Subject: Radio-controlled demolition robots with milling head, framework tender

Dear design office,

We buy plant for the regional road and water authorities. Their crews strip damaged concrete from tunnels, culverts and treatment works with hand-held breakers, and we want them out of the dust. We need a tracked demolition robot, worked by radio, with a drum milling head. The framework covers 120 machines a year.

It must pass a 1.3 m wide opening and weigh no more than 4.5 t with its head. From one set-up it should work all round, 4.5 m out from its turning centre and on walls up to 4 m high. The head should mill a strip at least 250 mm wide, with the depth adjustable up to 80 mm. Other tools of up to 500 kg will be fitted as well.

There may be no exhaust underground. Our site boards give 400 V three-phase through 125 A IEC 60309 couplings (3P+E), fused at 80 A. Motor power is set at 37 kW. The trailing cable must come down clear of the tracks whichever way the body faces.

The machines work outdoors and in slurry, under falling concrete. They climb ramps of 15° and must not gouge finished floors. A burst hose must not let the arm or the machine drop. The stop function must reach at least PL d to EN ISO 13849-1, and the main switch must take a padlock.

Our own workshops do the repairs, so wearing joints must come apart with ordinary tools. Bids above €180,000 per machine, head included, will not be considered.

Regards,
Plant Procurement

**Design reasoning**

## What the opening and the reach do to each other

A 1.3 m opening allows tracks about 1.16 m across. A 500 kg tool straight out has its centre almost 5 m from the slew axis. About the track's edge, arm and tool then overturn with some 3.4 t·m, while chassis and body, with oil, hold with 3.1 t × 0.58 m + 0.24 t·m = 2.0 t·m. The 0.24 t·m comes from the cast rear frame and the motor behind the slew axis, 0.22 × 0.76 + 0.25 × 0.28; the rest of the body is estimated to balance. The machine therefore needs supports that fold away.

| Choice | Taken | Alternative, and why it loses |
|---|---|---|
| Stability | four folding legs | counterweight: even 0.8 m behind the slew axis, (3.4 − 2.0) / (0.58 + 0.8) = 1.0 t more, which breaks the 4.5 t limit |
| Slewing | ring and pinion, rotary union | cylinder and crank: cannot work all round |
| Arms | welded plate boxes | castings: patterns for three long arms at 120 a year, and harder to repair in the buyer's workshop |
| Turning the head | by hand, pinned every 30° | hydraulic rotator: two more hoses along the arm and another valve section, against the price limit |
| Drum drive | motor on the drum's axis, splined into it | chain beside it: a wearing drive in the slurry |

The feet stand 2.36 m apart across the machine, on beams 2.2 m apart. Folded, the legs stay inside the tracks' width.

With the legs folded, an arm run out to the side would tip the machine. Before release it still needs an interlock that lets the arm run out only once all four feet have taken load and while at least three keep it, as a heavy tool over one corner can lift the opposite foot. It must let the legs fold only with the arm drawn in. This need is missed so far. Still to be worked out are the interlock's safety level, how it senses the arm's reach, and how it senses each foot's load, as the holding valve shuts the leg's cylinder off from its hoses. The model does not have this interlock yet.

On its feet, the machine tips with a tool of (3.1 × 1.1 + 0.24 − 0.61 × 1.5) / 3.85 = 0.71 t straight out. 500 kg is 70 % of that, and excavators are rated to 75 %.

## Three links and the torque to hold them

The links are 1,000, 1,700 and 1,150 mm long. At its lowest, the first link points 33° above level. With the others level, the picks reach 0.60 + 0.84 + 1.70 + 1.15 + 0.66 + 0.25 = 5.2 m. With the arm up, the drum's axis reaches about 4.7 m.

Cylinders of 125 mm bore move shoulder and elbow; those of 100 mm move wrist, tilt and legs. All rods are 60 mm. System pressure is 180 bar. The needs below take a 500 kg tool centred 0.4 m beyond the tool plate, plus estimated arm masses.

| Joint | Needs, kN·m | Gives, kN·m |
|---|---|---|
| Shoulder | (500 × 4.36 + 610 × 2.0) × 9.81 = 33 | 170 kN × 0.257 m = 44 |
| Elbow | (500 × 3.52 + 440 × 1.8) × 9.81 = 25 | 221 kN × 0.167 m = 37, at its shortest lever |
| Wrist | (500 × 1.82 + 240 × 0.76) × 9.81 = 11 | 141 kN × 0.154 m = 22, at its shortest lever |
| Tilt | 500 × 0.67 × 9.81 = 3.3 | 12 pushing, 7.9 pulling, at the worst end |
| Slew | 17,000 kg·m² × 0.39 rad/s² = 6.6, for a one-second start without friction | 7.0; friction only lengthens the start |

The slew drive turns a 17-tooth pinion in an 85-tooth ring, so it supplies 1,400 N·m. A four-point ball ring of 720 mm carries the body.

At its lowest position a leg lifts 141 kN × 0.153 m / 0.826 m = 26 kN. Two legs carrying the whole machine need about 20 kN each. With a 500 kg tool over one corner, that leg carries 0.56 × 4.2 t × 9.81 = 23 kN.

## Joints that a workshop can open

Pins come in 45, 50 and 60 mm and run in greased bronze bushes behind dust seals. Each eye fills its fork, which keeps the pin's bending lever short. An M12 bolt and cap drive a slit taper sleeve up the pin's tail. This takes out the play at that end of the fork, and with bolt and cap removed the pin can be driven back out.

Each cylinder carries a holding valve joined to both ports by welded steel pipe. Hoses begin only beyond that valve, so a burst hose leaves the oil locked in.

## Milling to a set depth

The drum cuts 299 mm wide over its edge picks. A 400 cm³ motor turns it at 150 rpm, which takes 60 L/min, and gives 1,050 N·m, or 4.2 kN at the picks. Skids slide in slots from no cut to 100 mm. At full depth the fork's ends still clear the wall by 148 − 130 = 18 mm, and the housing's lower edge by about 6 mm.

The housing swings on the drum's axis, so both skids find the wall. A spring centres it in the air.

## 37 kW from an 80 A board

A 71 cm³ pump at 1,470 rpm gives 104 L/min. At 180 bar that is 31 kW of oil power, or about 35 kW at the shaft with 90 % efficiency. At the tool circuit's peak of 250 bar, full flow would ask 104 × 250 / 600 / 0.9 = 48 kW. The pump therefore needs a power limiter set to 37 kW, which isn't in the model yet. The motor draws 66 A, and a soft starter limits its inrush. The returning oil passes an air-blast cooler and a filter.

## Materials and processes

| Pieces | Material | Process and what it asks |
|---|---|---|
| Chassis, arms, legs, turret | S355 plate | cut, bent and welded; pivots bored, and slew seats milled after welding |
| Pins of 45 to 60 mm, sleeves, pinion, drum drive hub | 42CrMo4 | turned and hardened; pinion hobbed |
| Bushes | phosphor bronze | turned, pressed in |
| Cylinder barrels, rods | S355 | turned; barrels honed, rods chromed |
| Glands, pistons | ductile iron | turned |
| Sprockets | 450 HB wear steel | cut from plate |
| Rear frame; nose skirts | cast iron; ductile iron | sand-cast, with draft |
| Hoods | ASA | thermoformed 4 mm, trimmed |
| Tank, cabinet, guards | S235 | cut, bent, welded |

The hoods only cover. A steel liner on rails under each roof takes falling concrete down to the deck and rear wall.

Motor, pump, valves, slew ring, travel drives, rubber tracks, switchgear and picks are bought. Plate and standard units serve the price limit at this volume.

## Hoses, cables and the stop chain

Arm hoses run in clamps along both flanks; the tool pair hangs in loops past the last link. Oil and CAN reach the chassis through the rotary union and its slip ring. The supply cable hangs from a swinging arm at the rear.

The stop button and the radio each open two channels of a safety relay. It cuts the contactor's coil and the supply to all valves.

## Building and servicing

Frames are welded, machined and bushed first. Tracks and legs follow, then union, slew ring and turret. The power unit, tank and cabinet go in before the arm is pinned on. The valve bank, head, arm hoses and covers come last.

The body is slewed to bring each inner ring bolt under one plugged hole in the deck. The idler moves back 40 mm to release the track, and the tank has a clean-out hatch.

## Check against the brief

| Target | Verdict |
|---|---|
| 120 a year | processes chosen for it |
| 1.3 m opening | met: 1.16 m, legs folded and body in line with the tracks |
| 4.5 t | met: 3.99 t without oil, about 4.1 t with it (at most 85 L in the tank, the rest in cylinders and hoses) |
| 4.5 m out, 4 m high, all round | met: 5.2 m, 4.7 m, and no stops in the slew; the trailing cable must not be wound round the machine |
| 250 mm strip, 80 mm deep | met: 299 mm, 0 to 100 mm |
| 500 kg tools | joint torques suffice; stability is estimated at (3.41 + 0.24) / (0.61 × 1.5 + 0.5 × 3.85) = 1.29 straight out on its feet, tilt test to come; missed so far: the interlock that keeps the arm in while the legs are folded |
| No exhaust; 400 V, 80 A, 37 kW, 125 A coupling | no exhaust and coupling: met, electric with a 125 A plug; 66 A at 37 kW, but the pump can ask more until it has its power limiter; starting on the site's fuses is to be tested |
| Cable clear of tracks | met: it drops at least 1.15 m from the slew axis; the track corners reach 1.07 m; at some angles it comes down on a lowered leg, and whether that leg can pinch it when folding must be worked out before release |
| 15° ramp | the beam touches only at about 21°, and pull is 30 kN against 10 kN needed; grip and tipping to be tested |
| Floors | rubber tracks and foot pads; to be tested |
| Slurry, falling concrete | to be tested |
| Burst hose | holding valve on every cylinder; to be tested |
| PL d | two channels; to be validated |
| Padlocked main switch | met: its handle has two 8.5 mm holes for padlocks |
| Workshop repair | pins unbolt with ordinary tools; drawing them after use in slurry is to be tested |
| €180,000 | not costed yet, which is due before the bid; plate arms and the hand-turned head serve it |

Some weak spots stay open. The ends of the head's swivel slots may yield locally from about 17 kN along the drum's axis. The tracks can pull harder than that, and so can the arm when the head is turned across it, so the drum must not be dragged along its axis in the cut, and the swivel plate must be made thicker or of stronger steel to bear those pulls. The rockers are estimated at 265 MPa when a holding valve relieves, against a yield of about 345 MPa; fatigue at their welded bosses is still to be calculated. At full stroke the tilt cylinder's hose elbows clear the arm by only about 4 mm, so that gap needs checking on the first machine. Before that, a tolerance sum must show whether the outer arm's edge has to be cut back there.

design.py (build123d, millimetres) builds the pieces and their assembly, and ends with product, the parts list, where each made piece names the folder of its shop programs. Its other words: bodies: what moves as one, the first standing still; joins: how the copies of a body hold; joints: a tree, each at 0 in the pose drawn; flexible: thin and springy; stops: copies that meet at the end of a range; loops: pins that close a linkage; couples: gears, screws, belts and cables; followers: pushed along until they touch; springs: their two ends; order: each copy with the way it comes from, and how far; show: about six seconds of the product at work; yearly: how many are made in a year; spec: the ratings, loads, sizes and flows of such a product; drives: what moves each axis; tools: tool points with their payload; harnesses: wires and cables with their ends, holds and runs, cut to length. Part 1 of 6:

FILE: design.py
"""Radio-controlled demolition robot: tracks, four outriggers, a slewing body, a three-part arm and a drum milling head."""
import functools
import math
from collections import defaultdict, namedtuple

from build123d import *


# Plate thicknesses in stock
T3, T5, T6, T8, T10, T13, T16, T19, T25, T32 = 3.04, 4.76, 6.35, 7.94, 9.53, 12.7, 15.88, 19.05, 25.4, 31.75
ORIGIN = (0, 0)

# ISO metric coarse threads
PITCH = {3: 0.5, 4: 0.7, 5: 0.8, 6: 1, 8: 1.25, 10: 1.5, 12: 1.75, 16: 2, 20: 2.5}
TAP_DRILL = {3: 2.5, 4: 3.3, 5: 4.2, 6: 5, 8: 6.8, 10: 8.5, 12: 10.2, 16: 14, 20: 17.5}
CLEAR = {3: 3.4, 4: 4.5, 5: 5.5, 6: 6.6, 8: 9, 10: 11, 12: 13.5, 16: 17.5, 20: 22}

# Pivots: light for hinges and wheels, medium for the 100 cylinders, heavy for the 125 cylinders and the hinges that they load
Pivot = namedtuple("Pivot", "name pin cap bush bush_l boss bore eye flat", defaults=(0, 0))
LIGHT = Pivot("", pin=45, cap=57.15, bush=55, bush_l=70, boss=76.2, bore=50.8)  # pin and bush
MEDIUM = Pivot("Medium", pin=50, cap=63.5, bush=60, bush_l=50, boss=LIGHT.boss, bore=53.975, eye=101.6, flat=40)  # pin, bush and eye
HEAVY = Pivot("Heavy", pin=60, cap=69.85, bush=70, bush_l=60, boss=88.9, bore=63.5, eye=114.3, flat=48)  # pin, bush and eye
PIN_PLAY, SHIM_T, SEAL_SQUEEZE, GREASE_OUTLET, NIPPLE_THREAD = 0.06, 0.9, 0.9, 5, 19
CAP_T, CAP_THREAD = 6, 24
BUSH_PRESS, DUST_SEAL_T = 0.09, 4  # a bush is bored larger by as much as its seat closes it
BOSS_HOLE, HEAVY_HOLE, SHORT_BOSS, HEAVY_BOSS = LIGHT.boss + 0.4, HEAVY.boss + 0.4, 19, 25.4
FORK, EYE_SCREWS, GUARD_PAD = 60, (-18, 18), 4  # half the gap for a medium eye; how much further out the flat for a guard lies than that for the rod
BEAM_PIN, LINK_PIN, MAIN_PIN, TILT_PIN, ANKLE_PIN, WIDE_PIN, TURRET_PIN = 76, 100, 106, 113, 121, 127.4, 152.4  # half the grip of each pin
# A pin's cap drives a slit sleeve up the cone on its tail, which locks the pin in the fork
CONE_STEP, CONE_SLOPE, SLEEVE_DRAW, SLEEVE_SLIT = 1.2, 1 / 8, 2, 3.175
SLEEVES = {"Pin sleeve": (LIGHT, 15), "Idler pin sleeve": (LIGHT, 25), "Beam pin sleeve": (MEDIUM, 15), "Medium pin sleeve": (MEDIUM, 32), "Heavy pin sleeve": (HEAVY, 24)}
PINS = {
    "Link pin": (LINK_PIN, "Pin sleeve"), "Main pin": (MAIN_PIN, "Pin sleeve"), "Idler pin": (MAIN_PIN, "Idler pin sleeve"),
    "Beam pin": (BEAM_PIN, "Beam pin sleeve"), "Base pin": (LINK_PIN, "Medium pin sleeve"), "Rod pin": (MAIN_PIN, "Medium pin sleeve"),
    "Tilt rod pin": (TILT_PIN, "Medium pin sleeve"), "Foot pin": (ANKLE_PIN, "Medium pin sleeve"),
    "Elbow rod pin": (MAIN_PIN, "Heavy pin sleeve"), "Wide pin": (WIDE_PIN, "Heavy pin sleeve"), "Turret pin": (TURRET_PIN, "Heavy pin sleeve"),
}

# Cylinders, along x from the base pin, with the ports on +y
Ram = namedtuple("Ram", "bore outside thread flats nut pivot")  # thread, flats and height of the DIN 934 piston nut
SMALL, LARGE = Ram(100, 114.3, 30, 46, 24, MEDIUM), Ram(125, 146.05, 39, 60, 31, HEAVY)
ROD_D, BASE_T, BASE_SPIGOT = 60, 12, 6
ROD_LAND, ROD_BEVEL, BASE_BEVEL, BARREL_BEVEL = 20, 16, 6, 3  # grooves that the welds fill: rod to eye, and barrel to base through the whole wall
SEAL_LEAD, RING_LEAD = (2, 7), 3  # depth and length of the lead-in for the rod seal, and length of that for the piston's O-ring
PISTON_WEB, GLAND_L, GLAND_FLANGE, GLAND_THREAD = 20, 50, 12, 22
SPIGOT_RING, SPIGOT_GROOVE = 8, (1.5, 2.7)  # the O-ring between piston and rod: how far from the rod's shoulder, its groove's depth and width
RAMS = {  # size, closed length, stroke, place of the holding valve from the barrel's floor
    "shoulder": (LARGE, 803, 529, 128),
    "elbow": (LARGE, 817, 571, 212),
    "wrist": (SMALL, 743, 520, 212),
    "leg": (SMALL, 674, 363, 128),
}
WORKING_BAR, RELIEF_BAR = 180, 210  # system pressure, and the relief valves' setting for all but the tool
PORT_D, PORT_SPIGOT, PORT_H, PORT_IN, PIPE_D, PIPE_WALL, PIPE_SEAT, PIPE_SOCKET, OIL_WAY = 28.575, 16, 29, 10, 15.875, 2, 7, 16, 12
BLOCK, BLOCK_PORT, SHORT_ELBOW, LONG_ELBOW, ELBOW_MOUTH, NIPPLE_WAY = (100, 34, 50), 28, 44, 130, 32, 9.5  # the holding valve's body, and its hose elbows
OIL_PORT, CARTRIDGE_NOSE = (22, 1.5, 14), (17, 28)  # thread, pitch and length of an ISO 6149 port; what a cartridge has beyond that thread
WELD_NECK, PIPE_ENTRY, PIPE_FLOAT = (25.4, 14), 10, 3  # a pipe slides in the valve's neck, which takes up saw and weld error, and is then welded all round
STRAP_W, STRAP_T, STRAP_BRIDGE = 20, 0.8, 3
PIPE_RISE = BLOCK[1] / 2
GUARD_L, GUARD_WEB, GUARD_HALF, GUARD_TILT, GUARD_TONGUE, ELBOW_GUARD_WEB = 695, 67, 101, 35, 64, 83
SHIELD_L, SHIELD_WEB, SHIELD_HALF = 620, 60, 94

# Tracks: rubber track 250 x 52.5 x 75
TRACK_X, TRACK_W, TRACK_PITCH, TRACK_LINKS, BAND_T, LUG_H = 455, 250, 52.5, 75, 28, 22
SPROCKET_TEETH, CORD_DEPTH = 25, 14  # the track keeps its pitch at its cords, half way through the band
PITCH_R = SPROCKET_TEETH * TRACK_PITCH / math.tau
WHEEL_R = PITCH_R - CORD_DEPTH
AXLE_Y, AXLE_Z = (TRACK_LINKS - SPROCKET_TEETH) * TRACK_PITCH / 4, WHEEL_R + BAND_T + LUG_H
ROLLER_D, ROLLER_WAIST, ROLLER_HALF, ROLLER_Y = 130, 80, 89.5, (-375, -125, 125, 375)
ROLLER_Z = BAND_T + LUG_H + ROLLER_D / 2
FRAME_HALF, FRAME_TOP = MAIN_PIN - T16, 300
ROLLER_LOBE, ARCH_Z, ARCH_FROM = 40, 140, 60  # the frame comes down only round each roller's pin, and arches over the band between them
YOKE_L, YOKE_H, YOKE_HALF, TENSIONER_L = 215, 90, 80.5, 330
IDLER_TRAVEL, IDLER_RESERVE, GREASE_VALVE, GREASE_WINDOW = 40, 20, 65, (100, 60)  # back to let the track down, and forward as it stretches
DRIVE_D, DRIVE_BOLTS, DRIVE_RIBS, HUB_D, HUB_BOLTS = 160, 100, (-40, 40), 190, 112  # frame and sprocket sit on the drive's two spigots by milled bores

# Chassis
DECK_Z, RING_H, RACE_H = 590, 78, 65
RECESS, PILOT_PLAY, SEAT_INSIDE, DECK_INSIDE = 3, 0.1, 375, 520  # each race sits in a recess that is milled after welding
SEAT_Z, SEAT_W = DECK_Z + 2 * RECESS - RING_H, 640
SPINE_HALF, SPINE_TOP, SPINE_BOTTOM, CROSS_Y = 140, SEAT_Z - T32, 200, 200
BEAM_Y, BEAM_HALF = 1100, BEAM_PIN - T16
SPINE_END = BEAM_Y - BEAM_PIN
LEG_VALVE_Y, LEG_VALVE, LEG_VALVE_BOLTS = 520, (150, 110, 90), [(-45, 0), (45, 0)]
UNION_HOLE = (190, 300, 30)  # the hand hole under the rotary union
VALVE_HOLE_W, VALVE_HOLE_END = 160, 30  # those under the leg valves are narrow and end round, as the legs twist the spine there

# Outriggers, across the machine: x outward, y up
LEG_HINGE, GUARD_PIVOT = (320, 310), (50, 595)
LEG_RAM = (249, 528)
FOOT_PIN, LEG_TIP_R, LEG_HALF = (860, -183), 78, 94
LEG_BACK, LEG_BACK_L, LEG_BELLY, LEG_BELLY_L = 26.5, 695, 12, 800
LEG_RANGE, FAR_LEG_LIFT, LOOP_L, LOOP_R, LOOP_D = (-8, 97), 25, 45, 40, 19.05
SOLE, SOLE_W, FOOT_HALF = [(-135, -68), (-95, -108, 25), (95, -108, 25), (135, -68)], 256, 108
PAD_T, FOOT_RANGE = 19, (-4, 106.5)
FLAP_HALF, FLAP_KNEE, FLAP_REST, FLAP_PIN_D, FLAP_TUBE_D, FLAP_WASHER, FLAP_RANGE = 104, (358, 29), 617, 16, 25.4, 3, (-10, 85)

# Slew ring and its drive
RING_D, RACE_D, INNER_BOLTS, OUTER_BOLTS, RING_BOLTS = 720, 620, 282, 340, 24
MODULE, RING_TEETH, PINION_TEETH, PINION_W, BACKLASH = 6, 85, 17, 52, 0.3
SLEW_DRIVE_ANGLE, SLEW_SPIGOT, SLEW_BOLTS, UNION_D, UNION_BOLTS, UNION_HEAD = 30, 150, 96, 130, 80, 100
BOLT_ACCESS, GEAR_NIPPLE = (44, (-INNER_BOLTS, 0)), (114, 224)  # the body is slewed to bring each inner bolt under the hole
UNION_DRIVER, DRIVER_W, DRIVER_BOLTS = (18, 32, 42), 64, (-17, 17)  # the fork that turns the union: its gap to it, its bolts from there, its peg above the deck
UNION_PEG, PEG_PLAY, UNION_FLOAT = (20, 30), 1, 4  # the spindle floats by so much in the fork and in the deck
SPLINE, SPLINE_PLAY = (8, 46, 54, 9), (0, 0.05, 0.4, 0.05)  # ISO 14 spline 8 x 46 x 54 x 9 of the slew and drum motors, and what comes off their shafts

# Upper body
DECK_TOP, BODY_HALF, SLOT_HALF, BODY_REAR, WAIST_Z = DECK_Z + T25, 490, 200, 690, 865
HOOD_T, HOOD_LEAN, HOOD_CROWN, HOOD_EDGE, NOSE_EDGE, SKIRT_TOP = 4, 9, 3, 50, 95, WAIST_Z - 3
NOSE_T, NOSE_FLOOR_T, NOSE_LIP, NOSE_DRAFT = 12, 9, 56, 1.2  # the cast skirts: wall at top and bottom, how far they curl under, and their draft
DECK_HALF = BODY_HALF - HOOD_T - T13
PLAN = [(-330, -BODY_HALF), (-400, -BODY_HALF, 250), (-800, -425, 110), (-830, -210)]
ROOF_LINE = [(1100, 1462), (-100, 1418, 2000), (-470, 1350, 900), (-1000, 1018)]
STEP = [(-378, WAIST_Z), (-216, 668)]
TONGUE = [(BODY_REAR, 860), (502, 882, 30), (502, 984, 30), (BODY_REAR, 1020)]
LAMP_WINDOW, LAMP_PILLAR = [(-900, 922), (-392, 922, 45), (-354, 1136, 22), (-900, 1136)], 50
HOOD_FIELD, FIELD_DEPTH = [(-190, 738), (-312, 895, 40), (-286, 1134, 60), (560, 1207)], 6  # a field sunk in the flank: deepest at its upper corner, it runs out at both ends
HOOD_SCREWS, NOSE_SCREW_Z, SILL_TOP = [(-65, 690), (565, 690)], (700, 745), 715
# A steel liner on two rails lies under each hood's roof, and takes what falls on it to deck and rear wall
LINER_W, LINER_GAP, LINER_MIDDLE, LINER_FRONT, ROOF_BOSSES, ROOF_BOSS = 186, 7, 24, -668, (560, -272, -642), (25.4, 18)
RAIL_HALF, RAIL_LEG, RAIL_BOLTS, STAY_X = 45, (-550, -502), (-24, 24), 645
SHELF_Z, SLAT_Z, SLAT_PITCH, SLATS, BAR_D, LENS_H = 864, 934, 31, 7, 9.525, 281
GUSSET_TAP, TAIL_GUSSET_X, LAMP_AT = 115, -330, (-610, 335)
REAR_SECTIONS = [(0, 980, 590, 1444, 60), (70, 972, 594, 1432, 75), (112, 920, 610, 1400, 95), (135, 810, 650, 1350, 95)]  # depth, width, bottom, top, corner
REAR_CORE = [(0, 916, 622, 1412, 40), (100, 880, 632, 1385, 70)]
REAR_WINDOW, REAR_WINDOW_Z = (620, 560), 1005
REAR_BOLTS = [(y, z) for y in (-400, 400) for z in (680, 1010, 1340)] + [(y, 1352) for y in (-130, 130)]
GRILLE_SCREWS, STOP_BUTTON = [(y, z) for y in (-345, 345) for z in (760, 1250)], (275, 1190)
BUTTON_OUT, BUTTON_DROP, BUTTON_WINDOW = REAR_SECTIONS[-1][0] - 2, 50, 48  # the button stands on the rear wall, and the grille lifts off over its head
ROOF_Z, ROOF_X, ROOF_SCREWS = 1430, (350, 683), [(630, y) for y in (-165, -90, 90, 165)]
ROOF_T, LEDGE = T19, (68, 380)  # the roof plate is bolted to a ledge on the rear wall, clear of the tank
POST_X, POST_D, POST_H, POST_FLAT, BOOM_L, BOOM_W = 610, 107.95, 116, 46, 530, 50.8
POST_SHOULDER, BOOM_HUB_H = POST_H - HEAVY.bush_l - 1, HEAVY.bush_l - 2  # the hub's bush stands proud of it, and rests on the post's shoulder
BOOM_SWING, BOOM_STOP_R, BOOM_STOP, STOP_GROOVE = 45, 44.5, (12, 30, 18), (12.7, 12)  # two dowels (diameter, length, depth) in grooves (width, depth) under the hub
SPOUT, MAINS_D, CABLE_CLAMPS, CABLE_SLOT = [(-70, 0), (75, 0, 95), (105, -170)], 26, (130, 265, 400), ((465, 80), 150, 80)
CABLE_GUIDE, GUIDE_WALL, SADDLE, SADDLE_W, SADDLE_SCREWS = (63.5, 62), 5, [(-114, -42), (-74, 0, 50), (42, 0)], 76, [(0, -21), (0, 21)]
PLUG_AT, PLUG_L, COUPLER_L = (1315, 0, 1000), 150, 165

# Power unit: IEC 200 B35 motor, SAE C pump flange
FLANGE_BOLTS, PUMP_BOLTS, PUMP_SHAFT = 175, 90.5, (31.75, 7.94, 19.4)  # bolt radii; shaft, key and the key's reach
MOTOR_AT, MOTOR_FEET, MOUNT_H, BELL_L = (-40, -275), [(x, z) for x in (-159, 159) for z in (-133, -438)], 40, 190
MOTOR_Z = DECK_TOP + MOUNT_H + 200
VALVE_AT, VALVE_BOLTS, SECTION_Z, SECTION_PITCH = (-160, 380), [(x, side * y) for x, y in ((-125, 30), (125, 36)) for side in (-1, 1)], 660, 42
BANK_H, BANK_W, WORK_PORTS, BANK_TAP = 455, 110, 25, (0, 33)
TANK, TANK_Y = [(130, 1150), (130, 1070), (660, 1070), (660, 1360), (290, 1360)], (-460, 200)
STAND_X, STAND_L, STAND_Y, STAND_FOOT, STAND_BOLTS = 522, 204, (-55, 195), 70, (-80, 80)
SUCTION, FILTER_AT, BREATHER_AT, GAUGE_AT = (-400, 1115), (-110, 1205), (340, -424), (325, 150)
PUMP_DRAIN, UNION_DRAIN, DRAIN_D, TANK_PADS = (-270, 1115), (200, -25), 25.4, [(-200, 1110), (172, 1110)]
FILTER_D, FILTER_FLANGE, FILTER_BOLTS, FILTER_SEAT, FILTER_RING = 80, 136, [(x, y) for x in (-41, 41) for y in (-41, 41)], 16.5, (92, 3, 2.3)  # the O-ring's bore, cord and groove depth
HATCH_AT, HATCH_D, HATCH_FLANGE, HATCH_BOLTS, HATCH_SEAL, OIL_DRAIN = (540, -335), 140, 200, 85, 3, (330, -10)
COOLER_AT, COOLER_BOLTS = (75, 895), [(y, z) for y in (-170, 170) for z in (-140, 140)]  # air comes in by the rear grille and leaves by the arm's slot

# Electrical cabinet, seen from its door: x to the right, y up, from the middle of its back wall
CABINET_X, CABINET_Y, CABINET, BUFFER_H = 420, 228, (470, 630, 220), 20
CABINET_FEET = [(x, z) for x in (-210, 210) for z in (35, 190)]
DOOR_SCREWS = [(x, y) for x in (-220, 220) for y in (-210, 210)] + [(0, 303)]
DOOR_GAP, DOOR_FOAM, DOOR_SPACER, DOOR_STUD = 2, 3, 9, (20, -150)
BREAKER, CONTACTOR = ((-132, 176), (81, 82, 74)), ((-132, 17), (100, 120, 120))  # place, size
# The breaker is the main switch: its handle stands in a window of the right hood, takes padlocks when off, and keeps the door shut when on
SWITCH_SHAFT, SWITCH_REACH, SWITCH_SCREWS, SWITCH_WINDOW = 6, 7, [(-28, -28), (28, 28)], 120
STARTER, SUPPLY = ((-132, -163), (110, 150, 140)), ((70, 170), (60, 125, 120))
CONTROL_BREAKER, SAFETY_RELAY = ((-26, 176), (54, 82, 74)), ((-26, -50), (22.5, 100, 115))
SWITCHGEAR = {"Circuit breaker": BREAKER, "Contactor": CONTACTOR, "Soft starter": STARTER, "Control breaker": CONTROL_BREAKER, "Power supply": SUPPLY, "Safety relay": SAFETY_RELAY}
BOARD_AT, BOARD, BOARD_HOLES, STANDOFF_H = (100, -50), (180, 110, 1.6), [(x, y) for x in (-85, 0, 85) for y in (-50, 50)], 12
EARTH_STUDS = [(-20, 280), (150, 275), (170, -280), (195, -180)]  # mains, supply, motor, door
EARTH_BOSS, LUG_T, LOCK_WASHER = (20, 15), 2, 2
BOND_STUD, FRAME_STUD = (-175, 170), (330, 1335)  # the strap from the cabinet's top to the rear wall
MOTOR_GLAND, MAINS_GLAND, SIGNAL_GROMMET, RADIO_AT = (80, -215), (-132, 55), (240, 50), (90, 110)
GLAND_HOLE, ENTRY = 40, (60, 60, 25)
RADIO_SCREWS, NUT_M5 = [(-70, 0), (70, 0)], 4.7
CABLE_D = {"radio": 8.1, "oil": 5.4, "left lamp": 6.1, "fan": 6.1, "slew encoder": 6.9, "slip ring": 6.9, "valve bank": 6.9, "pressure": 5.6, "right lamp": 6.1, "stop": 5.7}

# Arm: each link has x from its own pivot to the next
SHOULDER = (-600, 815)
ARM1_L, ARM2_L, ARM3_L = 1000, 1700, 1150
ARM1_ANGLE, ARM2_ANGLE, ARM3_ANGLE, HITCH_ANGLE, SWING_ANGLE = 47, 159, 261, 3, 3
SHOULDER_RANGE, ELBOW_RANGE, WRIST_RANGE, TILT_RANGE = (0, 100), (-104, 1), (-118, 0), (-77, 87)
RAM1_BASE, RAM2_BASE = (-272, 932), (-57, 165)
RAM1_ROD, RAM2_ROD, RAM3_BASE, RAM3_ROD, RAM4_BASE = (1115, -160), (350, 120), (695, 133), (200, 225), (5, -200)
ROCKER_PIVOT, RAM4_ROD, ROCKER_TIP, HITCH_PIN = (1000, -15), (-300, 22), (-362, -70), (-227, -122)
ARM1_HALF, ARM2_HALF, ARM3_HALF, CHEEK_HALF = WIDE_PIN - HEAVY_BOSS, LINK_PIN - SHORT_BOSS, 75 - T10, TURRET_PIN - HEAVY_BOSS
ELBOW_FORK = LINK_PIN - HEAVY_BOSS
ROCKER_T = T25
EYES = {  # pivot and half width: each eye is a cross tube that fills its fork, so that it loads the pin close to the side plates
    "Cylinder eye": (MEDIUM, FORK - 1), "Guarded eye": (MEDIUM, FORK - 1),
    "Elbow rod eye": (HEAVY, ELBOW_FORK - 1), "Wide eye": (HEAVY, ARM1_HALF - 1), "Turret eye": (HEAVY, CHEEK_HALF - 1),
}
LOBE_R, LINK_HALF, LINK_R = 58, 58, 48
TOOL_HOSE, RAM_HOSE, HOSE_PITCH, HOSE_RISE, CLAMP_BOLTS, CLAMP_GRIP, PAD_H = 26, 20, 27, 18, (-50, 50), 29, 38.1
ARM1_CLAMPS, ARM2_CLAMPS, DECK_CLAMP_X = [(480, -10), (660, -10)], [(450, -8), (950, -18), (1380, -4)], -355
ARM2_TOP, ARM_COVER, ARM_COVER_X = -68, (170, 110, 96), 510
HORN_THROAT = [(210, -97, 200), (400, -97, 900)]  # the outer arm's edge, clear of the tilt cylinder's hose elbows at both ends of its stroke
ARM1_FLANGES, ARM2_BOTTOM = (-66, 41), 27
ARM1_BOX_END, ARM2_BOX_END, BULKHEAD_IN = 820, 1470, 10  # a bulkhead just inside each box keeps it square where the fork twists it
HOSE_CLEAT, CLEAT_SCREWS = ((545, 35), 40), (-16, 16)

# Milling head, from the drum's axis
TOOL_FACE, TOOL_PLATE, DRUM_DROP = (-103, -258), (420, 420), 400
SWIVEL_D, SWIVEL_R, SWIVEL_SLOT, SWIVEL_RANGE, SWING_RANGE = 100, 140, 24, 90, 60
SPIGOT_LEAD, INDEX_D, INDEX_R, INDEX_ANGLE, INDEX_STEP, INDEX_DRAW = (14, 22), 20, 178, 45, 30, 78  # the spigot's cone, deep and long; the pin that keeps the swivel from turning
HOUSING_HALF, BRACKET_HALF, BRACKET_W, TRUNNION_D, TRUNNION_BUSH, TRUNNION_BOSS = 157, 194, 130, 125, 140, 171.45
TRUNNION_L = BRACKET_HALF - HOUSING_HALF - 1
BRACKET_T, SWIVEL_T, RIB_T, RIB_HEAD = T25, T32, T16, 26  # the ribs run up to the swivel plate, which reaches out over them
BRACKET_OUT, BRACKET_TOP, BRACKET_WING = BRACKET_HALF + BRACKET_T, DRUM_DROP - SWIVEL_T, (345, 140)
WRAP = [(335, -140), (255, 283, 278), (-255, 283, 278), (-335, -140)]
SKID_DROP, SKID_BOLTS, BAND_HALF, BAND_OUT, BAND_H = 160, [(x, y) for x in (-272, 272) for y in (-118, -62)], 225, 175, 100
BAND_CORNER = 45  # the fender's corners pass the bracket's ribs at full swing and depth
SKID_TRAVEL, SKID_SLOT, SKID_WASHER, SWIVEL_WASHER = (-88, 12), 12.6, 2.5, 8  # from no cut to one 100 deep
STOP_D, STOP_R, TRUNNION_PLAY, TRUNNION_NIPPLE = 38.1, 185, 0.4, 22
JOURNAL, TRUNNION_PILOT = (110, 40, 0.07), 130  # bore, length and press of the hardened ring IR 110 x 125 x 40; the bore in the bracket that it passes
SPRING, SPRING_CRANK, SPRING_ANCHOR = (9, 64, 17, 255), 85, 355  # the centring spring's wire, outside, coils and free length; its pegs above the drum's axis
CRANK_Z, SPRING_Z, PEG_D, PEG_NECK, PEG_HEAD = 249, 293, 25.4, 19, 24  # out from the drum's middle
HEAD_EAR, HOUSING_LUG, RIB_EYE, MOTOR_PORTS, COUPLING_L = (268, 425), (388, -12), (162, 220), [(30, 87, 62), (-30, 87, 62)], 240
DRUM_D, DRUM_W, DRUM_WALL, DRUM_HUB_D, DISC_AT, PICKS, PICK_STEP = 323.85, 296, 12.7, 114.3, 100, 27, 133
EDGE_PICKS, EDGE_PICK_AT, EDGE_SKEW = (105, 235), 122, 30
MOTOR_BOLTS, AXLE_BOLTS, BEARING, BEARING_PRESS, BEARING_FLOAT = 100, 82, (45, 85, 28), 0.03, 3  # bearing BS2-2209-2RS
# An end bolt draws the hardened hub against the shoulder of the motor's shaft, whose taper roller bearings locate the drum; shoulder and plug shut the greased spline in
DRIVE_HUB, HUB_FLANGE, DRUM_BOLTS = (100, 80), (177.8, 15), 72  # diameter and length of the hub and of its flange, and its bolts' radius
HUB_PLUG, PLUG_SEAT, PLUG_PRESS, SHAFT_GAP = (70, 18), 10, 0.06, 2  # the plug that the end bolt bears on, and how far the shaft stays short of it


# Points and sketches

def polar(length, angle, start=ORIGIN):
    return start[0] + length * math.cos(math.radians(angle)), start[1] + length * math.sin(math.radians(angle))


def heading(a, b):
    return math.degrees(math.atan2(b[1] - a[1], b[0] - a[0]))


def circle_of(radius, count, first=0, centre=ORIGIN):
    return [polar(radius, first + 360 * k / count, centre) for k in range(count)]


def frame(point, angle=0):
    return Pos(*point[:2]) * Rot(0, 0, angle)


def spot(at, point=ORIGIN):
    """Where a point of a frame lies."""
    return tuple((at * Pos(*point)).position)


def way(at, direction):
    """Where a direction of a frame points."""
    return tuple(Vector(spot(at, direction)) - at.position)


def facing(point, direction, x_dir=None):
    return Location(Plane(origin=point, x_dir=x_dir, z_dir=direction))


def lobe(centre, radius):
    """A corner of an outline that runs round a pivot."""
    return (*centre[:2], radius, "lobe")


def both_sides(half):
    """The corners of an outline that is symmetric about x = 0."""
    return half + [(-c[0], *c[1:]) for c in reversed(half)]


def outline(corners):
    """A face through sharp corners (x, y), rounded corners (x, y, radius) and lobes."""
    pairs = list(zip(corners, corners[1:] + corners[:1]))
    hand = 1 if sum(a[0] * b[1] - a[1] * b[0] for a, b in pairs) >= 0 else -1
    sides = []
    for a, b in pairs:
        ra, rb = (c[2] if len(c) == 4 else 0 for c in (a, b))
        angle = heading(a, b) + hand * math.degrees(math.asin((ra - rb) / math.dist(a[:2], b[:2])))
        sides.append([polar(ra, angle - 90 * hand, a), polar(rb, angle - 90 * hand, b), angle])
    for corner, before, after in zip(corners, sides[-1:] + sides[:-1], sides):
        if len(corner) == 3:
            back = corner[2] * abs(math.tan(math.radians(after[2] - before[2]) / 2))
            before[1], after[0] = polar(-back, before[2], corner), polar(back, after[2], corner)
    with BuildSketch() as sketch:
        with BuildLine():
            for (start, end, angle), after in zip(sides, sides[1:] + sides[:1]):
                Line(start, end)
                if math.dist(end, after[0]) > 1e-6:
                    TangentArc(end, after[0], tangent=polar(1, angle))
        make_face()
    face = sketch.face()
    return face if face.normal_at().Z > 0 else -face


def beside(line, distance):
    """The line that runs at a distance to the left of another."""
    moved = []
    for k, corner in enumerate(line):
        before = heading(line[k - 1], corner) if k else heading(corner, line[1])
        turn = (heading(corner, line[k + 1]) - before + 180) % 360 - 180 if k < len(line) - 1 else 0
        point = polar(distance / math.cos(math.radians(turn / 2)), before + turn / 2 + 90, corner)
        moved.append((*point, corner[2] - distance * math.copysign(1, turn)) if len(corner) == 3 else point)
    return moved


def band(line, thickness):
    """The section of a bent plate that lies to the left of a line."""
    return outline(line + beside(line, thickness)[::-1])


def oblong(x0, y0, x1, y1, radius=None):
    return outline([(x, y, radius) if radius else (x, y) for x, y in ((x0, y0), (x1, y0), (x1, y1), (x0, y1))])


def panel(width, height, radius=None, centre=ORIGIN):
    return oblong(centre[0] - width / 2, centre[1] - height / 2, centre[0] + width / 2, centre[1] + height / 2, radius)


def slot(a, b, width):
    return outline([lobe(a, width / 2), lobe(b, width / 2)])


def disc(diameter, centre=ORIGIN):
    with BuildSketch() as sketch:
        with Locations(centre):
            Circle(diameter / 2)
    return sketch.face()


def hexagon(across_flats):
    return outline(circle_of(across_flats / math.sqrt(3), 6))


def pierced(face, *cuts):
    """A face less windows (faces) and rows of holes (diameter, centres)."""
    with BuildSketch() as sketch:
        add(face)
        for cut in cuts:
            if isinstance(cut, tuple):
                with Locations(*cut[1]):
                    Circle(cut[0] / 2, mode=Mode.SUBTRACT)
            else:
                add(cut, mode=Mode.SUBTRACT)
    return sketch.sketch


def profile(corners):
    """Half the section (radius, z) of a round piece."""
    return Plane.XZ * outline(corners)


def stepped(*steps, bore=0):
    """Half the section of a shaft with steps (diameter, from, to)."""
    return profile([(bore / 2, steps[0][1]), *[(d / 2, z) for d, *ends in steps for z in ends], (bore / 2, steps[-1][2])])


def sleeve(bore, outside, length, inner=1, outer=1):
    """Half the section of a ring with chamfered edges."""
    r, big = bore / 2, outside / 2
    return profile([(r, inner), (r + inner, 0), (big - outer, 0), (big, outer), (big, length - outer), (big - outer, length), (r + inner, length), (r, length - inner)])


def keyed(diameter, width, reach):
    """A shaft's section with its key."""
    with BuildSketch() as sketch:
        Circle(diameter / 2)
        Rectangle(reach, width, align=(Align.MIN, Align.CENTER))
    return sketch.face()


def splined(count, minor, major, width):
    """The section of a straight-sided spline."""
    root, tip = (math.sqrt(d ** 2 - width ** 2) / 2 for d in (minor, major))
    with BuildSketch() as sketch:
        Circle(minor / 2)
        with PolarLocations(0, count):
            add(oblong(root - 2, -width / 2, tip, width / 2))
    return sketch.face()


def splined_shaft():
    return splined(*(size - play for size, play in zip(SPLINE, SPLINE_PLAY)))


def involute_gear(teeth, addendum, dedendum, backlash):
    """A spur gear's outline with 20 degree flanks and a tooth on +x."""
    pitch_r = MODULE * teeth / 2
    base_r, tip_r, root_r = pitch_r * math.cos(math.radians(20)), pitch_r + addendum * MODULE, pitch_r - dedendum * MODULE

    def unrolled(radius):
        angle = math.acos(min(base_r / radius, 1))
        return math.tan(angle) - angle

    def flank(radius, middle, side):
        return polar(radius, middle + side * math.degrees((math.pi * MODULE / 2 - backlash) / (2 * pitch_r) + unrolled(pitch_r) - unrolled(radius)))

    start_r = max(base_r, root_r)
    radii = [start_r + (tip_r - start_r) * (k / 4) ** 1.5 for k in range(5)]
    with BuildSketch() as sketch:
        with BuildLine():
            for middle in (360 * k / teeth for k in range(teeth)):
                for side in (-1, 1):
                    Spline(*[flank(r, middle, side) for r in radii])
                    if root_r < base_r:
                        Line(flank(root_r, middle, side), flank(base_r, middle, side))
                ThreePointArc(flank(tip_r, middle, -1), polar(tip_r, middle), flank(tip_r, middle, 1))
                ThreePointArc(flank(root_r, middle, 1), polar(root_r, middle + 180 / teeth), flank(root_r, middle + 360 / teeth, -1))
        make_face()
        if root_r < base_r:
            fillet([v for v in sketch.vertices() if math.hypot(v.X, v.Y) < root_r + 0.01], MODULE / 2)
    face = sketch.face()
    return face if face.normal_at().Z > 0 else -face


@functools.cache
def tap_hole(d, depth):
    """A blind thread down from z = 0, with its drilled run-out."""
    core, end = TAP_DRILL[d] / 2, depth + 3 * PITCH[d]
    with BuildPart() as hole:
        revolve(profile([(0, 0), (d / 2, 0), (d / 2, -depth), (core, -depth), (core, -end), (0, -end - 0.6 * core)]))
    return hole.part


# Places that follow from the sizes

X, Y, Z = Vector(1, 0, 0), Vector(0, 1, 0), Vector(0, 0, 1)
SIDE, END, FLIP = Location(Plane.XZ), Location(Plane.YZ), Rot(0, 180, 0)
ARM1 = frame(SHOULDER, ARM1_ANGLE)
ARM2 = frame(spot(ARM1, (ARM1_L, 0)), ARM2_ANGLE)
ARM3 = frame(spot(ARM2, (ARM2_L, 0)), ARM3_ANGLE)
ROCKER = frame(spot(ARM3, ROCKER_PIVOT))
HITCH = frame(spot(ARM3, (ARM3_L, 0)), HITCH_ANGLE)
LINK = frame(spot(ROCKER, ROCKER_TIP), heading(spot(ROCKER, ROCKER_TIP), spot(HITCH, HITCH_PIN)))
LINK_L = math.dist(spot(ROCKER, ROCKER_TIP), spot(HITCH, HITCH_PIN))
HEAD = HITCH * Pos(*TOOL_FACE) * Pos(0, -DRUM_DROP)
BACK = frame(polar(LEG_TIP_R, 90 - LEG_BACK, FOOT_PIN), 180 - LEG_BACK)
BELLY = frame(polar(LEG_TIP_R, 270 - LEG_BELLY, FOOT_PIN), 180 - LEG_BELLY)
FLAP_TIP = spot(frame(GUARD_PIVOT).inverse() * frame(LEG_HINGE) * BACK, (FLAP_REST, 0))[:2]
FLAP_STOP = polar(FLAP_KNEE[1], 90 + FLAP_RANGE[1], GUARD_PIVOT)  # where a guard's tail lands, short of the angle at which the guard would stay up
FLAP_LINE = [(40, FLAP_KNEE[1]), (*FLAP_KNEE, 8), FLAP_TIP]
SLEW_DRIVE = polar(MODULE * (RING_TEETH - PINION_TEETH) / 2, SLEW_DRIVE_ANGLE)
UNION_TAP = facing((-UNION_HEAD / 2, 0, DECK_TOP + UNION_DRIVER[2] - SEAT_Z), -X)
FLANK, FRONT = frame(PLAN[1], heading(PLAN[1], PLAN[2])), frame(PLAN[2], heading(PLAN[2], PLAN[3]))
GUSSETS = [FLANK * frame((290, 0), -90), FRONT * frame((175, 0), -90)]
GRILLE_BARS = [spot(FLANK, (48, -17))[:2], spot(FLANK, (72, -17))[:2], spot(FLANK, (322, -17))[:2], spot(FRONT, (190, -17))[:2]]
HOOD_NOTCH = beside([(BODY_REAR + 20, 858), *TONGUE[1:3], (BODY_REAR + 20, 1024)], 3)
HOOD_TOP = Pos(0, -SLOT_HALF) * Rot(HOOD_CROWN, 0, 0) * SIDE
LINER = HOOD_TOP * Pos(0, 0, LINER_MIDDLE)
NOSE_SEATS = [frame((0, SKIRT_TOP), NOSE_DRAFT) * facing((0, z - SKIRT_TOP, 0), -X) for z in NOSE_SCREW_Z]
RAIL_FOOT = sum(RAIL_LEG) / 2, spot(LINER, (0, DECK_TOP + (6 + T19) / 2))[1]
HOSE_Y = ARM1_HALF + T16 + PAD_H + HOSE_RISE
CUPBOARD = facing((CABINET_X, CABINET_Y, DECK_TOP + BUFFER_H + CABINET[1] / 2), Y, -X)
SWITCH_AT = spot(CUPBOARD, BREAKER[0])[::2]
STOP_PINS = [polar(STOP_R, 90 + side * (SWING_RANGE + math.degrees(math.asin((BRACKET_W + STOP_D / 2) / STOP_R)))) for side in (1, -1)]
TIE_BRIDGES = [facing((TANK[0][0], 130, 1110), -X, Y), facing((TANK[0][0], -110, 1110), -X, Y), facing((400, 100, TANK[1][1]), -Z, X)]
ENTRY_HOLES = dict(zip(CABLE_D, circle_of(20, 9)[::-1]))
SPRING_L = SPRING_ANCHOR - SPRING_CRANK + PEG_NECK + SPRING[0]
VALVE_NECKS = [facing((side * (BLOCK[0] / 2 + WELD_NECK[1]), 0, 0), X * side, Z) for side in (-1, 1)]
VALVE_PORTS = [facing((side * BLOCK_PORT, 0, side * BLOCK[2] / 2), Z * side, X) for side in (-1, 1)]
VALVE_CAVITIES = [Rot(0, 0, 180) * mouth for mouth in VALVE_PORTS]
PICK = frame((DRUM_D / 2 + 42, 12), 45)
DRUM_SPLINE_L = DRIVE_HUB[1] - PLUG_SEAT - SHAFT_GAP
HUB_SPIGOT = DRIVE_HUB[0] - 0.05, DISC_AT + T19 - DRUM_W / 2 + DRIVE_HUB[1]  # diameter and length


# Pivots

def pin_sizes(name):
    """A pin's pivot, its length and the length of its cone."""
    half, expander = PINS[name]
    return SLEEVES[expander][0], 2 * half, SLEEVES[expander][1]


def turned_pin(name):
    pivot, length, cone = pin_sizes(name)
    head, shank, foot = pivot.cap / 2, (pivot.pin - PIN_PLAY) / 2, pivot.pin / 2 - CONE_STEP
    with BuildPart() as piece:
        revolve(profile([(0, -CAP_T), (head, -CAP_T), (head, 0), (shank, 0), (shank, length - cone - shank + foot), (foot, length - cone), (foot - cone * CONE_SLOPE, length), (0, length)]))
        chamfer(piece.faces().sort_by(Axis.Z)[0].edge(), 1.5)
        with Locations((0, 0, length)):
            add(tap_hole(12, CAP_THREAD), mode=Mode.SUBTRACT)
    return piece.part


def greased_pin(name):
    """Grease goes from a nipple in the head to the middle, between the two bushes of a hub."""
    with BuildPart() as piece:
        add(turned_pin(name))
        r, floor, outlet = TAP_DRILL[16] / 2, NIPPLE_THREAD - CAP_T, PINS[name][0]
        revolve(profile([(0, -CAP_T), (8, -CAP_T), (8, floor), (r, floor), (r, outlet + 4), (0, outlet + 4 + 0.6 * r)]), mode=Mode.SUBTRACT)
        extrude(facing((0, 0, outlet), Y) * disc(GREASE_OUTLET), LIGHT.pin, mode=Mode.SUBTRACT)
    return piece.part


def pin_sleeve(name):
    """As it sits, spread against the fork's bore."""
    pivot, length = SLEEVES[name]
    big = pivot.pin / 2
    r = big - CONE_STEP - SLEEVE_DRAW * CONE_SLOPE
    with BuildPart() as piece:
        revolve(profile([(r, 0), (big - 0.5, 0), (big, 0.5), (big, length), (r - length * CONE_SLOPE, length)]))
        extrude(oblong(0, -SLEEVE_SLIT / 2, pivot.pin, SLEEVE_SLIT / 2), length, mode=Mode.SUBTRACT)
    return piece.part


def pin_cap(pivot):
    with BuildPart() as piece:
        revolve(sleeve(CLEAR[12], pivot.cap, CAP_T, 0.5, 1.5))
    return piece.part


def plain_bush(pivot):
    with BuildPart() as piece:
        revolve(sleeve(pivot.pin + BUSH_PRESS, pivot.bush + BUSH_PRESS, pivot.bush_l, 0.5, 1))
        revolve(stepped((pivot.pin + 3, pivot.bush_l / 2 - 2, pivot.bush_l / 2 + 2)), mode=Mode.SUBTRACT)  # grease groove
    return piece.part


def dust_seal(shaft, seat):
    return seal(shaft - 2 * SEAL_SQUEEZE, seat, DUST_SEAL_T)


def boss(pivot, length):
    with BuildPart() as piece:
        revolve(sleeve(pivot.pin, pivot.boss, length))
    return piece.part


def bush_seats(pivot, half):
    """A hub's bore from its upper end to its lower: a seat for a bush and a dust seal at each."""
    seat, floor = pivot.bush / 2, half - pivot.bush_l - DUST_SEAL_T
    upper = [(seat + 1, half), (seat, half - 1), (seat, floor), (pivot.bore / 2, floor)]
    return upper + [(r, -z) for r, z in reversed(upper)]


def pivot_tube(pivot, outside, half):
    with BuildPart() as piece:
        revolve(profile([(outside / 2 - 1, -half), (outside / 2, 1 - half), (outside / 2, half - 1), (outside / 2 - 1, half), *bush_seats(pivot, half)]))
    return piece.part


def nipple_seat(outside):
    return facing((-outside / 2, 0, 0), -X)


def greased_tube(pivot, outside, half):
    """A hub for a solid pin: a nipple in its wall feeds the gap between the bushes."""
    with BuildPart() as piece:
        add(pivot_tube(pivot, outside, half))
        extrude(nipple_seat(outside) * disc(8), -outside / 2, mode=Mode.SUBTRACT)
    return piece.part


def make_link_pin():
    return greased_pin("Link pin")


def make_main_pin():
    return greased_pin("Main pin")


def make_idler_pin():
    return greased_pin("Idler pin")


def make_beam_pin():
    return turned_pin("Beam pin")


def make_base_pin():
    return turned_pin("Base pin")


def make_rod_pin():
    return turned_pin("Rod pin")


def make_tilt_rod_pin():
    return turned_pin("Tilt rod pin")


def make_foot_pin():
    return turned_pin("Foot pin")


def make_elbow_rod_pin():
    return turned_pin("Elbow rod pin")


def make_wide_pin():
    return turned_pin("Wide pin")


def make_turret_pin():
    return turned_pin("Turret pin")


def make_pin_sleeve():
    return pin_sleeve("Pin sleeve")


def make_idler_pin_sleeve():
    return pin_sleeve("Idler pin sleeve")


def make_beam_pin_sleeve():
    return pin_sleeve("Beam pin sleeve")


def make_medium_pin_sleeve():
    return pin_sleeve("Medium pin sleeve")


def make_heavy_pin_sleeve():
    return pin_sleeve("Heavy pin sleeve")


def make_pin_cap():
    return pin_cap(LIGHT)


def make_medium_pin_cap():
    return pin_cap(MEDIUM)


def make_heavy_pin_cap():
    return pin_cap(HEAVY)


def make_pin_nipple():
    with BuildPart() as piece:
        extrude(hexagon(19), 4)
        extrude(disc(16), -16)
    return piece.part


def make_grease_nipple():
    with BuildPart() as piece:
        extrude(hexagon(9), 3)
        extrude(disc(8), -7)
    return piece.part


def make_bush():
    return plain_bush(LIGHT)


def make_medium_bush():
    return plain_bush(MEDIUM)


def make_heavy_bush():
    return plain_bush(HEAVY)


def make_short_boss():
    return boss(LIGHT, SHORT_BOSS)


def make_beam_boss():
    return boss(MEDIUM, BEAM_PIN - FORK)


def make_horn_boss():
    return boss(MEDIUM, SHIELD_HALF - 1 - FORK)


def make_arm_boss():
    return boss(MEDIUM, LINK_PIN - FORK)


def make_leg_boss():
    return boss(MEDIUM, MAIN_PIN + 1 - FORK)


def make_heavy_boss():
    return boss(HEAVY, HEAVY_BOSS)


def make_pivot_tube():
    return pivot_tube(LIGHT, LIGHT.boss, ARM2_HALF - 1)


def make_leg_hinge_tube():
    return pivot_tube(LIGHT, LIGHT.boss, MAIN_PIN - SHORT_BOSS - 1)


def make_elbow_tube():
    return greased_tube(HEAVY, HEAVY.boss, ARM1_HALF - 1)


def make_shoulder_tube():
    return greased_tube(HEAVY, HEAVY.boss, CHEEK_HALF - 1)


def make_pivot_shim():
    with BuildPart() as piece:
        extrude(pierced(disc(75), disc(LIGHT.pin + 0.2)), SHIM_T)
    return piece.part


def make_dust_seal():
    return dust_seal(LIGHT.pin, LIGHT.bush)


def make_medium_dust_seal():
    return dust_seal(MEDIUM.pin, MEDIUM.bush)


def make_heavy_dust_seal():
    return dust_seal(HEAVY.pin, HEAVY.bush)


# Cylinders

def piston_length(size):
    return PISTON_WEB + size.nut + 1


def barrel_floor(kind):
    return RAMS[kind][0].pivot.flat + BASE_T + BASE_SPIGOT


def barrel_end(kind):
    return barrel_floor(kind) + piston_length(RAMS[kind][0]) + RAMS[kind][2] + GLAND_L


def port_places(kind):
    return barrel_floor(kind) + PORT_IN, barrel_end(kind) - GLAND_L - PORT_IN


def rod_length(kind):
    size, closed = RAMS[kind][:2]
    return closed - size.pivot.flat - barrel_floor(kind) - piston_length(size)


def pipe_ends(kind):
    """From and to of the two pipes that join the holding valve to the ports."""
    (base, head), valve = port_places(kind), barrel_floor(kind) + RAMS[kind][3]
    reach = VALVE_NECKS[1].position.X - PIPE_ENTRY
    return (base + PIPE_SEAT, valve - reach), (valve + reach, head - PIPE_SEAT)


def barrel(kind):
    (bore, outside), start, end = RAMS[kind][0][:2], barrel_floor(kind) - BASE_SPIGOT, barrel_end(kind)
    r, big, relief = bore / 2, outside / 2, end - GLAND_THREAD
    with BuildPart() as piece:
        revolve(profile([(r, start), (r + 1, start), (big, start + BARREL_BEVEL), (big, end), (r + 3.5, end), (r + 2.5, end - 1),
                         (r + 2.5, relief), (r + 3, relief), (r + 3, relief - 6), (r + 1, relief - 6), (r, relief - 9)]))
        with Locations(*[facing((0, big, z), Y) for z in port_places(kind)]):
            Hole(PORT_SPIGOT / 2, 20)
    return piece.part


def rod(kind):
    size, length = RAMS[kind][0], rod_length(kind)
    big, r, seat, end, neck = ROD_D / 2, size.thread / 2, (size.thread + 1.95) / 2, 0.5 - piston_length(size), 5 - PISTON_WEB
    with BuildPart() as piece:
        revolve(profile([(0, end), (r, end), (r, -PISTON_WEB), (r - 1.5, -PISTON_WEB), (r - 1.5, neck), (r, neck), (seat, neck + RING_LEAD), (seat, 0),
                         (big - SEAL_LEAD[0], 0), (big, SEAL_LEAD[1]), (big, length - ROD_BEVEL), (ROD_LAND / 2, length), (0, length)]))
        chamfer(piece.faces().sort_by(Axis.Z)[0].edge(), 1.5)
    return piece.part


def cylinder_base(size):
    big, r, top = size.outside / 2, size.bore / 2, BASE_T + BASE_SPIGOT
    with BuildPart() as piece:
        revolve(profile([(0, 0), (big, 0), (big, BASE_T - BASE_BEVEL), (r + 1, BASE_T), (r - 0.15, BASE_T), (r - 0.15, top), (0, top)]))
        chamfer([piece.faces().sort_by(Axis.Z)[k].edge() for k in (0, -1)], 2)
    return piece.part


def gland(size):
    bore, outside = size[:2]
    with BuildPart() as piece:
        revolve(stepped((bore - 0.1, -GLAND_L, -44), (bore - 5.6, -44, -39), (bore - 0.1, -39, -GLAND_THREAD), (bore + 5, -GLAND_THREAD, -5),
                        (bore + 2, -5, 0), (outside, 0, GLAND_FLANGE), bore=ROD_D + 0.1))
        chamfer([piece.faces().sort_by(Axis.Z)[k].outer_wire().edge() for k in (0, -1)], 1)
        revolve(stepped((ROD_D + 10, -10, -2)), mode=Mode.SUBTRACT)  # rod seal groove
        revolve(stepped((ROD_D + 10, GLAND_FLANGE - 6, GLAND_FLANGE)), mode=Mode.SUBTRACT)
        extrude([Pos(0, 0, GLAND_FLANGE) * disc(8, at) for at in circle_of(bore / 2 - 6, 2, 90)], -7, mode=Mode.SUBTRACT)  # for a face spanner
    return piece.part


def piston(size):
    bore, spigot, flats, length = size.bore, size.thread, size.flats, piston_length(size)
    ring = length - SPIGOT_RING
    with BuildPart() as piece:
        revolve(stepped((bore - 6, 0, 7), (bore - 0.15, 7, 18), (bore - 15, 18, 27), (bore - 0.15, 27, length - 7), (bore - 6, length - 7, length), bore=spigot + 2))
        chamfer([piece.faces().sort_by(Axis.Z)[0].outer_wire().edge(), *piece.faces().sort_by(Axis.Z)[-1].edges()], 1)
        extrude(disc(1.5 * flats), length - PISTON_WEB, mode=Mode.SUBTRACT)  # room for a socket
        revolve(stepped((spigot + 2 + 2 * SPIGOT_GROOVE[0], ring - SPIGOT_GROOVE[1] / 2, ring + SPIGOT_GROOVE[1] / 2)), mode=Mode.SUBTRACT)
    return piece.part


def nut(d, flats, height):
    with BuildPart() as piece:
        extrude(pierced(hexagon(flats), disc(d)), height)
    return piece.part


def seal(bore, outside, width):
    with BuildPart() as piece:
        extrude(pierced(disc(outside), disc(bore)), width)
    return piece.part


def o_ring(bore, cord):
    with BuildPart() as piece:
        Torus((bore + cord) / 2, cord / 2)
    return piece.part


def pipe(ends):
    with BuildPart() as piece:
        extrude(pierced(disc(PIPE_D), disc(PIPE_D - 2 * PIPE_WALL)), ends[1] - ends[0])
    return piece.part


def elbow_fitting(reach):
    """Screws into the holding valve at z = 0; the hose leaves along +x."""
    height, (d, _, depth) = reach - BLOCK[2] / 2, OIL_PORT
    with BuildPart() as piece:
        revolve(stepped((d, -depth, 0), (23, 0, height + 12)))
        extrude(hexagon(27), 4)
        extrude(facing((0, 0, height), X) * disc(19), ELBOW_MOUTH)
        extrude(facing((ELBOW_MOUTH, 0, height), X) * hexagon(24), -16)
        extrude(Pos(0, 0, -depth) * disc(OIL_WAY), depth + height + 7, mode=Mode.SUBTRACT)
        extrude(facing((0, 0, height), X) * disc(NIPPLE_WAY), ELBOW_MOUTH, mode=Mode.SUBTRACT)
    return piece.part

def valve_strap(size):
    """Runs round the barrel and through the slot in the holding valve's foot."""
    def loop(grown):
        r, reach, top = size.outside / 2 + grown, BLOCK[2] / 2 + 0.6 * grown, size.outside / 2 + STRAP_BRIDGE + grown
        return outline([lobe(ORIGIN, r), (reach, top), (-reach, top)])

    with BuildPart() as piece:
        extrude(pierced(loop(STRAP_T), loop(0)), STRAP_W / 2, both=True)
    return piece.part


def guard_seat(pivot):
    """The flat on an eye to which a guard is screwed."""
    return Rot(0, 0, -90 - GUARD_TILT) * facing((pivot.flat + GUARD_PAD, 0, 0), X, Z)


def cylinder_guard(pivot, start, length, web, half, depth):
    """A channel that hangs on a cylinder's pin by two ears; its tongue is screwed to the eye."""
    flat = pivot.flat + GUARD_PAD
    tongue = frame(polar(flat, -90 - GUARD_TILT), -GUARD_TILT)
    knee = (web - flat / math.cos(math.radians(GUARD_TILT))) / math.tan(math.radians(GUARD_TILT))
    bend = 6
    with BuildPart() as piece:
        extrude(Plane.ZY * band([(half, 60), (half, -web, bend), (-half, -web, bend), (-half, 60)], T5), length, both=True)
        extrude(outline([lobe(ORIGIN, 48), (start, 2 * bend - web), (start, -web - 10), (length, -web - 10), (length, 32 - web),
                         (length - 150, depth - web, 60), (110, depth - web, 60)]), half + 10, both=True, mode=Mode.INTERSECT)
        extrude(band([(start, -web), (knee, -web, bend), spot(tongue, (-16, 0))[:2]], T5), GUARD_TONGUE / 2, both=True)
        extrude(disc(pivot.pin + 1), half + 10, both=True, mode=Mode.SUBTRACT)
        with Locations(*[tongue * facing((0, 0, z), Y) for z in EYE_SCREWS]):
            Hole(CLEAR[8] / 2, 10)
    return piece.part


def cylinder_eye(name, guard=False):
    pivot, half = EYES[name]
    with BuildPart() as piece:
        add(greased_tube(pivot, pivot.eye, half))
        extrude(oblong(pivot.flat, -pivot.eye / 2, pivot.eye, pivot.eye / 2), half, both=True, mode=Mode.SUBTRACT)
        if guard:
            extrude(guard_seat(pivot) * panel(2 * half, pivot.eye), pivot.eye / 2, mode=Mode.SUBTRACT)
            extrude([guard_seat(pivot) * disc(8, (x, 0)) for x in EYE_SCREWS], -pivot.flat, mode=Mode.SUBTRACT)
    return piece.part


def make_cylinder_eye():
    return cylinder_eye("Cylinder eye")


def make_guarded_eye():
    return cylinder_eye("Guarded eye", guard=True)


def make_elbow_rod_eye():
    return cylinder_eye("Elbow rod eye", guard=True)


def make_wide_eye():
    return cylinder_eye("Wide eye")


def make_turret_eye():
    return cylinder_eye("Turret eye")


def make_shoulder_barrel():
    return barrel("shoulder")


def make_elbow_barrel():
    return barrel("elbow")


def make_wrist_barrel():
    return barrel("wrist")


def make_leg_barrel():
    return barrel("leg")


def make_shoulder_piston_rod():
    return rod("shoulder")


def make_elbow_piston_rod():
    return rod("elbow")


def make_wrist_piston_rod():
    return rod("wrist")


def make_leg_piston_rod():
    return rod("leg")


def make_small_cylinder_base():
    return cylinder_base(SMALL)


def make_large_cylinder_base():
    return cylinder_base(LARGE)


def make_small_gland():
    return gland(SMALL)


def make_large_gland():
    return gland(LARGE)


def make_small_piston():
    return piston(SMALL)


def make_large_piston():
    return piston(LARGE)


def make_small_piston_seal():
    return seal(SMALL[0] - 15, SMALL[0] + 2 * SEAL_SQUEEZE, 9)


def make_large_piston_seal():
    return seal(LARGE[0] - 15, LARGE[0] + 2 * SEAL_SQUEEZE, 9)


def make_small_gland_ring():
    return o_ring(SMALL[0] - 5.6, 3.5)


def make_large_gland_ring():
    return o_ring(LARGE[0] - 5.6, 3.5)


def make_rod_seal():
    return seal(ROD_D - 2 * SEAL_SQUEEZE, ROD_D + 10, 8)


def make_rod_wiper():
    return seal(ROD_D - 2 * SEAL_SQUEEZE, ROD_D + 10, 6)


def make_small_spigot_ring():
    return o_ring(SMALL[2] + 1.5, 2)


def make_large_spigot_ring():
    return o_ring(LARGE[2] + 1.5, 2)


def make_small_piston_nut():
    return nut(SMALL.thread, SMALL.flats, SMALL.nut)


def make_large_piston_nut():
    return nut(LARGE.thread, LARGE.flats, LARGE.nut)


def make_port_boss():
    with BuildPart() as piece:
        revolve(stepped((PORT_SPIGOT - 0.2, -4, 0), (PORT_D, 0, PORT_H)))
        chamfer(piece.faces().sort_by(Axis.Z)[-1].edge(), 1)
        revolve(profile([(0, -4), (OIL_WAY / 2, -4), (OIL_WAY / 2, PIPE_RISE + 3), (0, PIPE_RISE + 3 + 0.3 * OIL_WAY)]), mode=Mode.SUBTRACT)
        seat = PIPE_SOCKET / 2
        revolve(Pos(0, 0, PIPE_RISE) * profile([(-0.6 * seat, 0), (PORT_D, 0), (PORT_D, seat), (0, seat)]), Axis((0, 0, PIPE_RISE), X), mode=Mode.SUBTRACT)
    return piece.part


def make_holding_valve():
    with BuildPart() as piece:
        Box(*BLOCK)
        for neck, mouth, cavity in zip(VALVE_NECKS, VALVE_PORTS, VALVE_CAVITIES):
            extrude(neck * disc(WELD_NECK[0]), -WELD_NECK[1])
            extrude(neck * disc(PIPE_SOCKET), -PIPE_ENTRY - PIPE_FLOAT, mode=Mode.SUBTRACT)
            extrude([at * disc(OIL_PORT[0]) for at in (mouth, cavity)], -OIL_PORT[2] - 3, mode=Mode.SUBTRACT)
            extrude(cavity * disc(CARTRIDGE_NOSE[0] + 0.1), -CARTRIDGE_NOSE[1] - 1, mode=Mode.SUBTRACT)
        extrude([panel(STRAP_W + 1, 2 * STRAP_T, centre=(0, side * (STRAP_BRIDGE + STRAP_T - PIPE_RISE))) for side in (-1, 1)], BLOCK[2], both=True, mode=Mode.SUBTRACT)
    return piece.part


def make_valve_cartridge():
    with BuildPart() as piece:
        revolve(stepped((CARTRIDGE_NOSE[0], -CARTRIDGE_NOSE[1], -OIL_PORT[2]), (OIL_PORT[0], -OIL_PORT[2], 0)))
        extrude(hexagon(24), 4)
    return piece.part


def make_small_valve_strap():
    return valve_strap(SMALL)


def make_large_valve_strap():
    return valve_strap(LARGE)


def make_short_base_pipe():
    return pipe(pipe_ends("leg")[0])


def make_long_base_pipe():
    return pipe(pipe_ends("wrist")[0])


def make_shoulder_pipe():
    return pipe(pipe_ends("shoulder")[1])


def make_elbow_pipe():
    return pipe(pipe_ends("elbow")[1])


def make_wrist_pipe():
    return pipe(pipe_ends("wrist")[1])


def make_leg_pipe():
    return pipe(pipe_ends("leg")[1])


def make_short_hose_elbow():
    return elbow_fitting(SHORT_ELBOW)


def make_long_hose_elbow():
    return elbow_fitting(LONG_ELBOW)


def make_rod_guard():
    return cylinder_guard(MEDIUM, 60, GUARD_L, GUARD_WEB, GUARD_HALF, 85)


def make_tilt_guard():
    return cylinder_guard(MEDIUM, 60, GUARD_L, GUARD_WEB, GUARD_HALF + TILT_PIN - MAIN_PIN, 85)


def make_elbow_guard():
    return cylinder_guard(HEAVY, 92, GUARD_L, ELBOW_GUARD_WEB, GUARD_HALF, 95)


def make_barrel_guard():
    return cylinder_guard(MEDIUM, 46, SHIELD_L, SHIELD_WEB, SHIELD_HALF, 68)


# Chassis and tracks

def track_frame_side(tail, *cuts):
    with BuildPart() as piece:
        arches = [corner for y in ROLLER_Y for corner in ((y - ARCH_FROM, ARCH_Z, 40), lobe((y, ROLLER_Z), ROLLER_LOBE), (y + ARCH_FROM, ARCH_Z, 40))]
        extrude(pierced(outline([(-740, FRAME_TOP, 20), (-740, 184, 20), (-490, 184, 80), *arches[1:], *tail]),
                        (LIGHT.pin, [(y, ROLLER_Z) for y in ROLLER_Y]), slot((-AXLE_Y - IDLER_RESERVE, AXLE_Z), (IDLER_TRAVEL - AXLE_Y, AXLE_Z), LIGHT.pin + 0.4), *cuts), T16)
    return piece.part


def beam_plate(*cuts):
    with BuildPart() as piece:
        extrude(pierced(outline(both_sides([(240, 180, 40), lobe(LEG_HINGE, 62), lobe(LEG_RAM, LOBE_R), (150, 545, 12), (77, 545, 12), (77, 621, 26)])),
                        (BOSS_HOLE, both_sides([LEG_HINGE, LEG_RAM])), (FLAP_TUBE_D + 0.4, both_sides([GUARD_PIVOT])), *cuts), T16)
    return piece.part


def track_link(number):
    """The place of a link on the track's inner face; its x points outward."""
    run, curve = (number * TRACK_PITCH) % (TRACK_LINKS * TRACK_PITCH), math.pi * PITCH_R
    half_turn, run = divmod(run, curve + 2 * AXLE_Y)
    return Rot(0, 0, 180 * half_turn) * frame((AXLE_Y, 0), math.degrees(min(run, curve) / PITCH_R) - 90) * Pos(WHEEL_R, max(run - curve, 0))


def make_chassis_side():
    with BuildPart() as piece:
        extrude(pierced(oblong(-SPINE_END, SPINE_BOTTOM, SPINE_END, SPINE_TOP), slot((AXLE_Y - 70, AXLE_Z + 45), (AXLE_Y + 30, AXLE_Z + 45), 90)), T19)
    return piece.part


def make_chassis_floor():
    with BuildPart() as piece:
        valve_holes = [slot((0, y - VALVE_HOLE_END), (0, y + VALVE_HOLE_END), VALVE_HOLE_W) for y in (-LEG_VALVE_Y, LEG_VALVE_Y)]
        extrude(pierced(panel(2 * SPINE_HALF - T19, 2 * SPINE_END), panel(*UNION_HOLE), *valve_holes), T10)
    return piece.part


def make_chassis_top():
    with BuildPart() as piece:
        extrude(pierced(oblong(T19 / 2 - SPINE_HALF, SEAT_W / 2, SPINE_HALF - T19 / 2, SPINE_END), (CLEAR[10], [(x, LEG_VALVE_Y) for x, _ in LEG_VALVE_BOLTS])), T10)
    return piece.part


def ring_seat_blank():
    with BuildPart() as piece:
        extrude(pierced(panel(SEAT_W, SEAT_W, 110), disc(UNION_D + PILOT_PLAY), (16, circle_of(INNER_BOLTS, RING_BOLTS)), (12, circle_of(UNION_BOLTS, 4))), T32)
    return piece.part
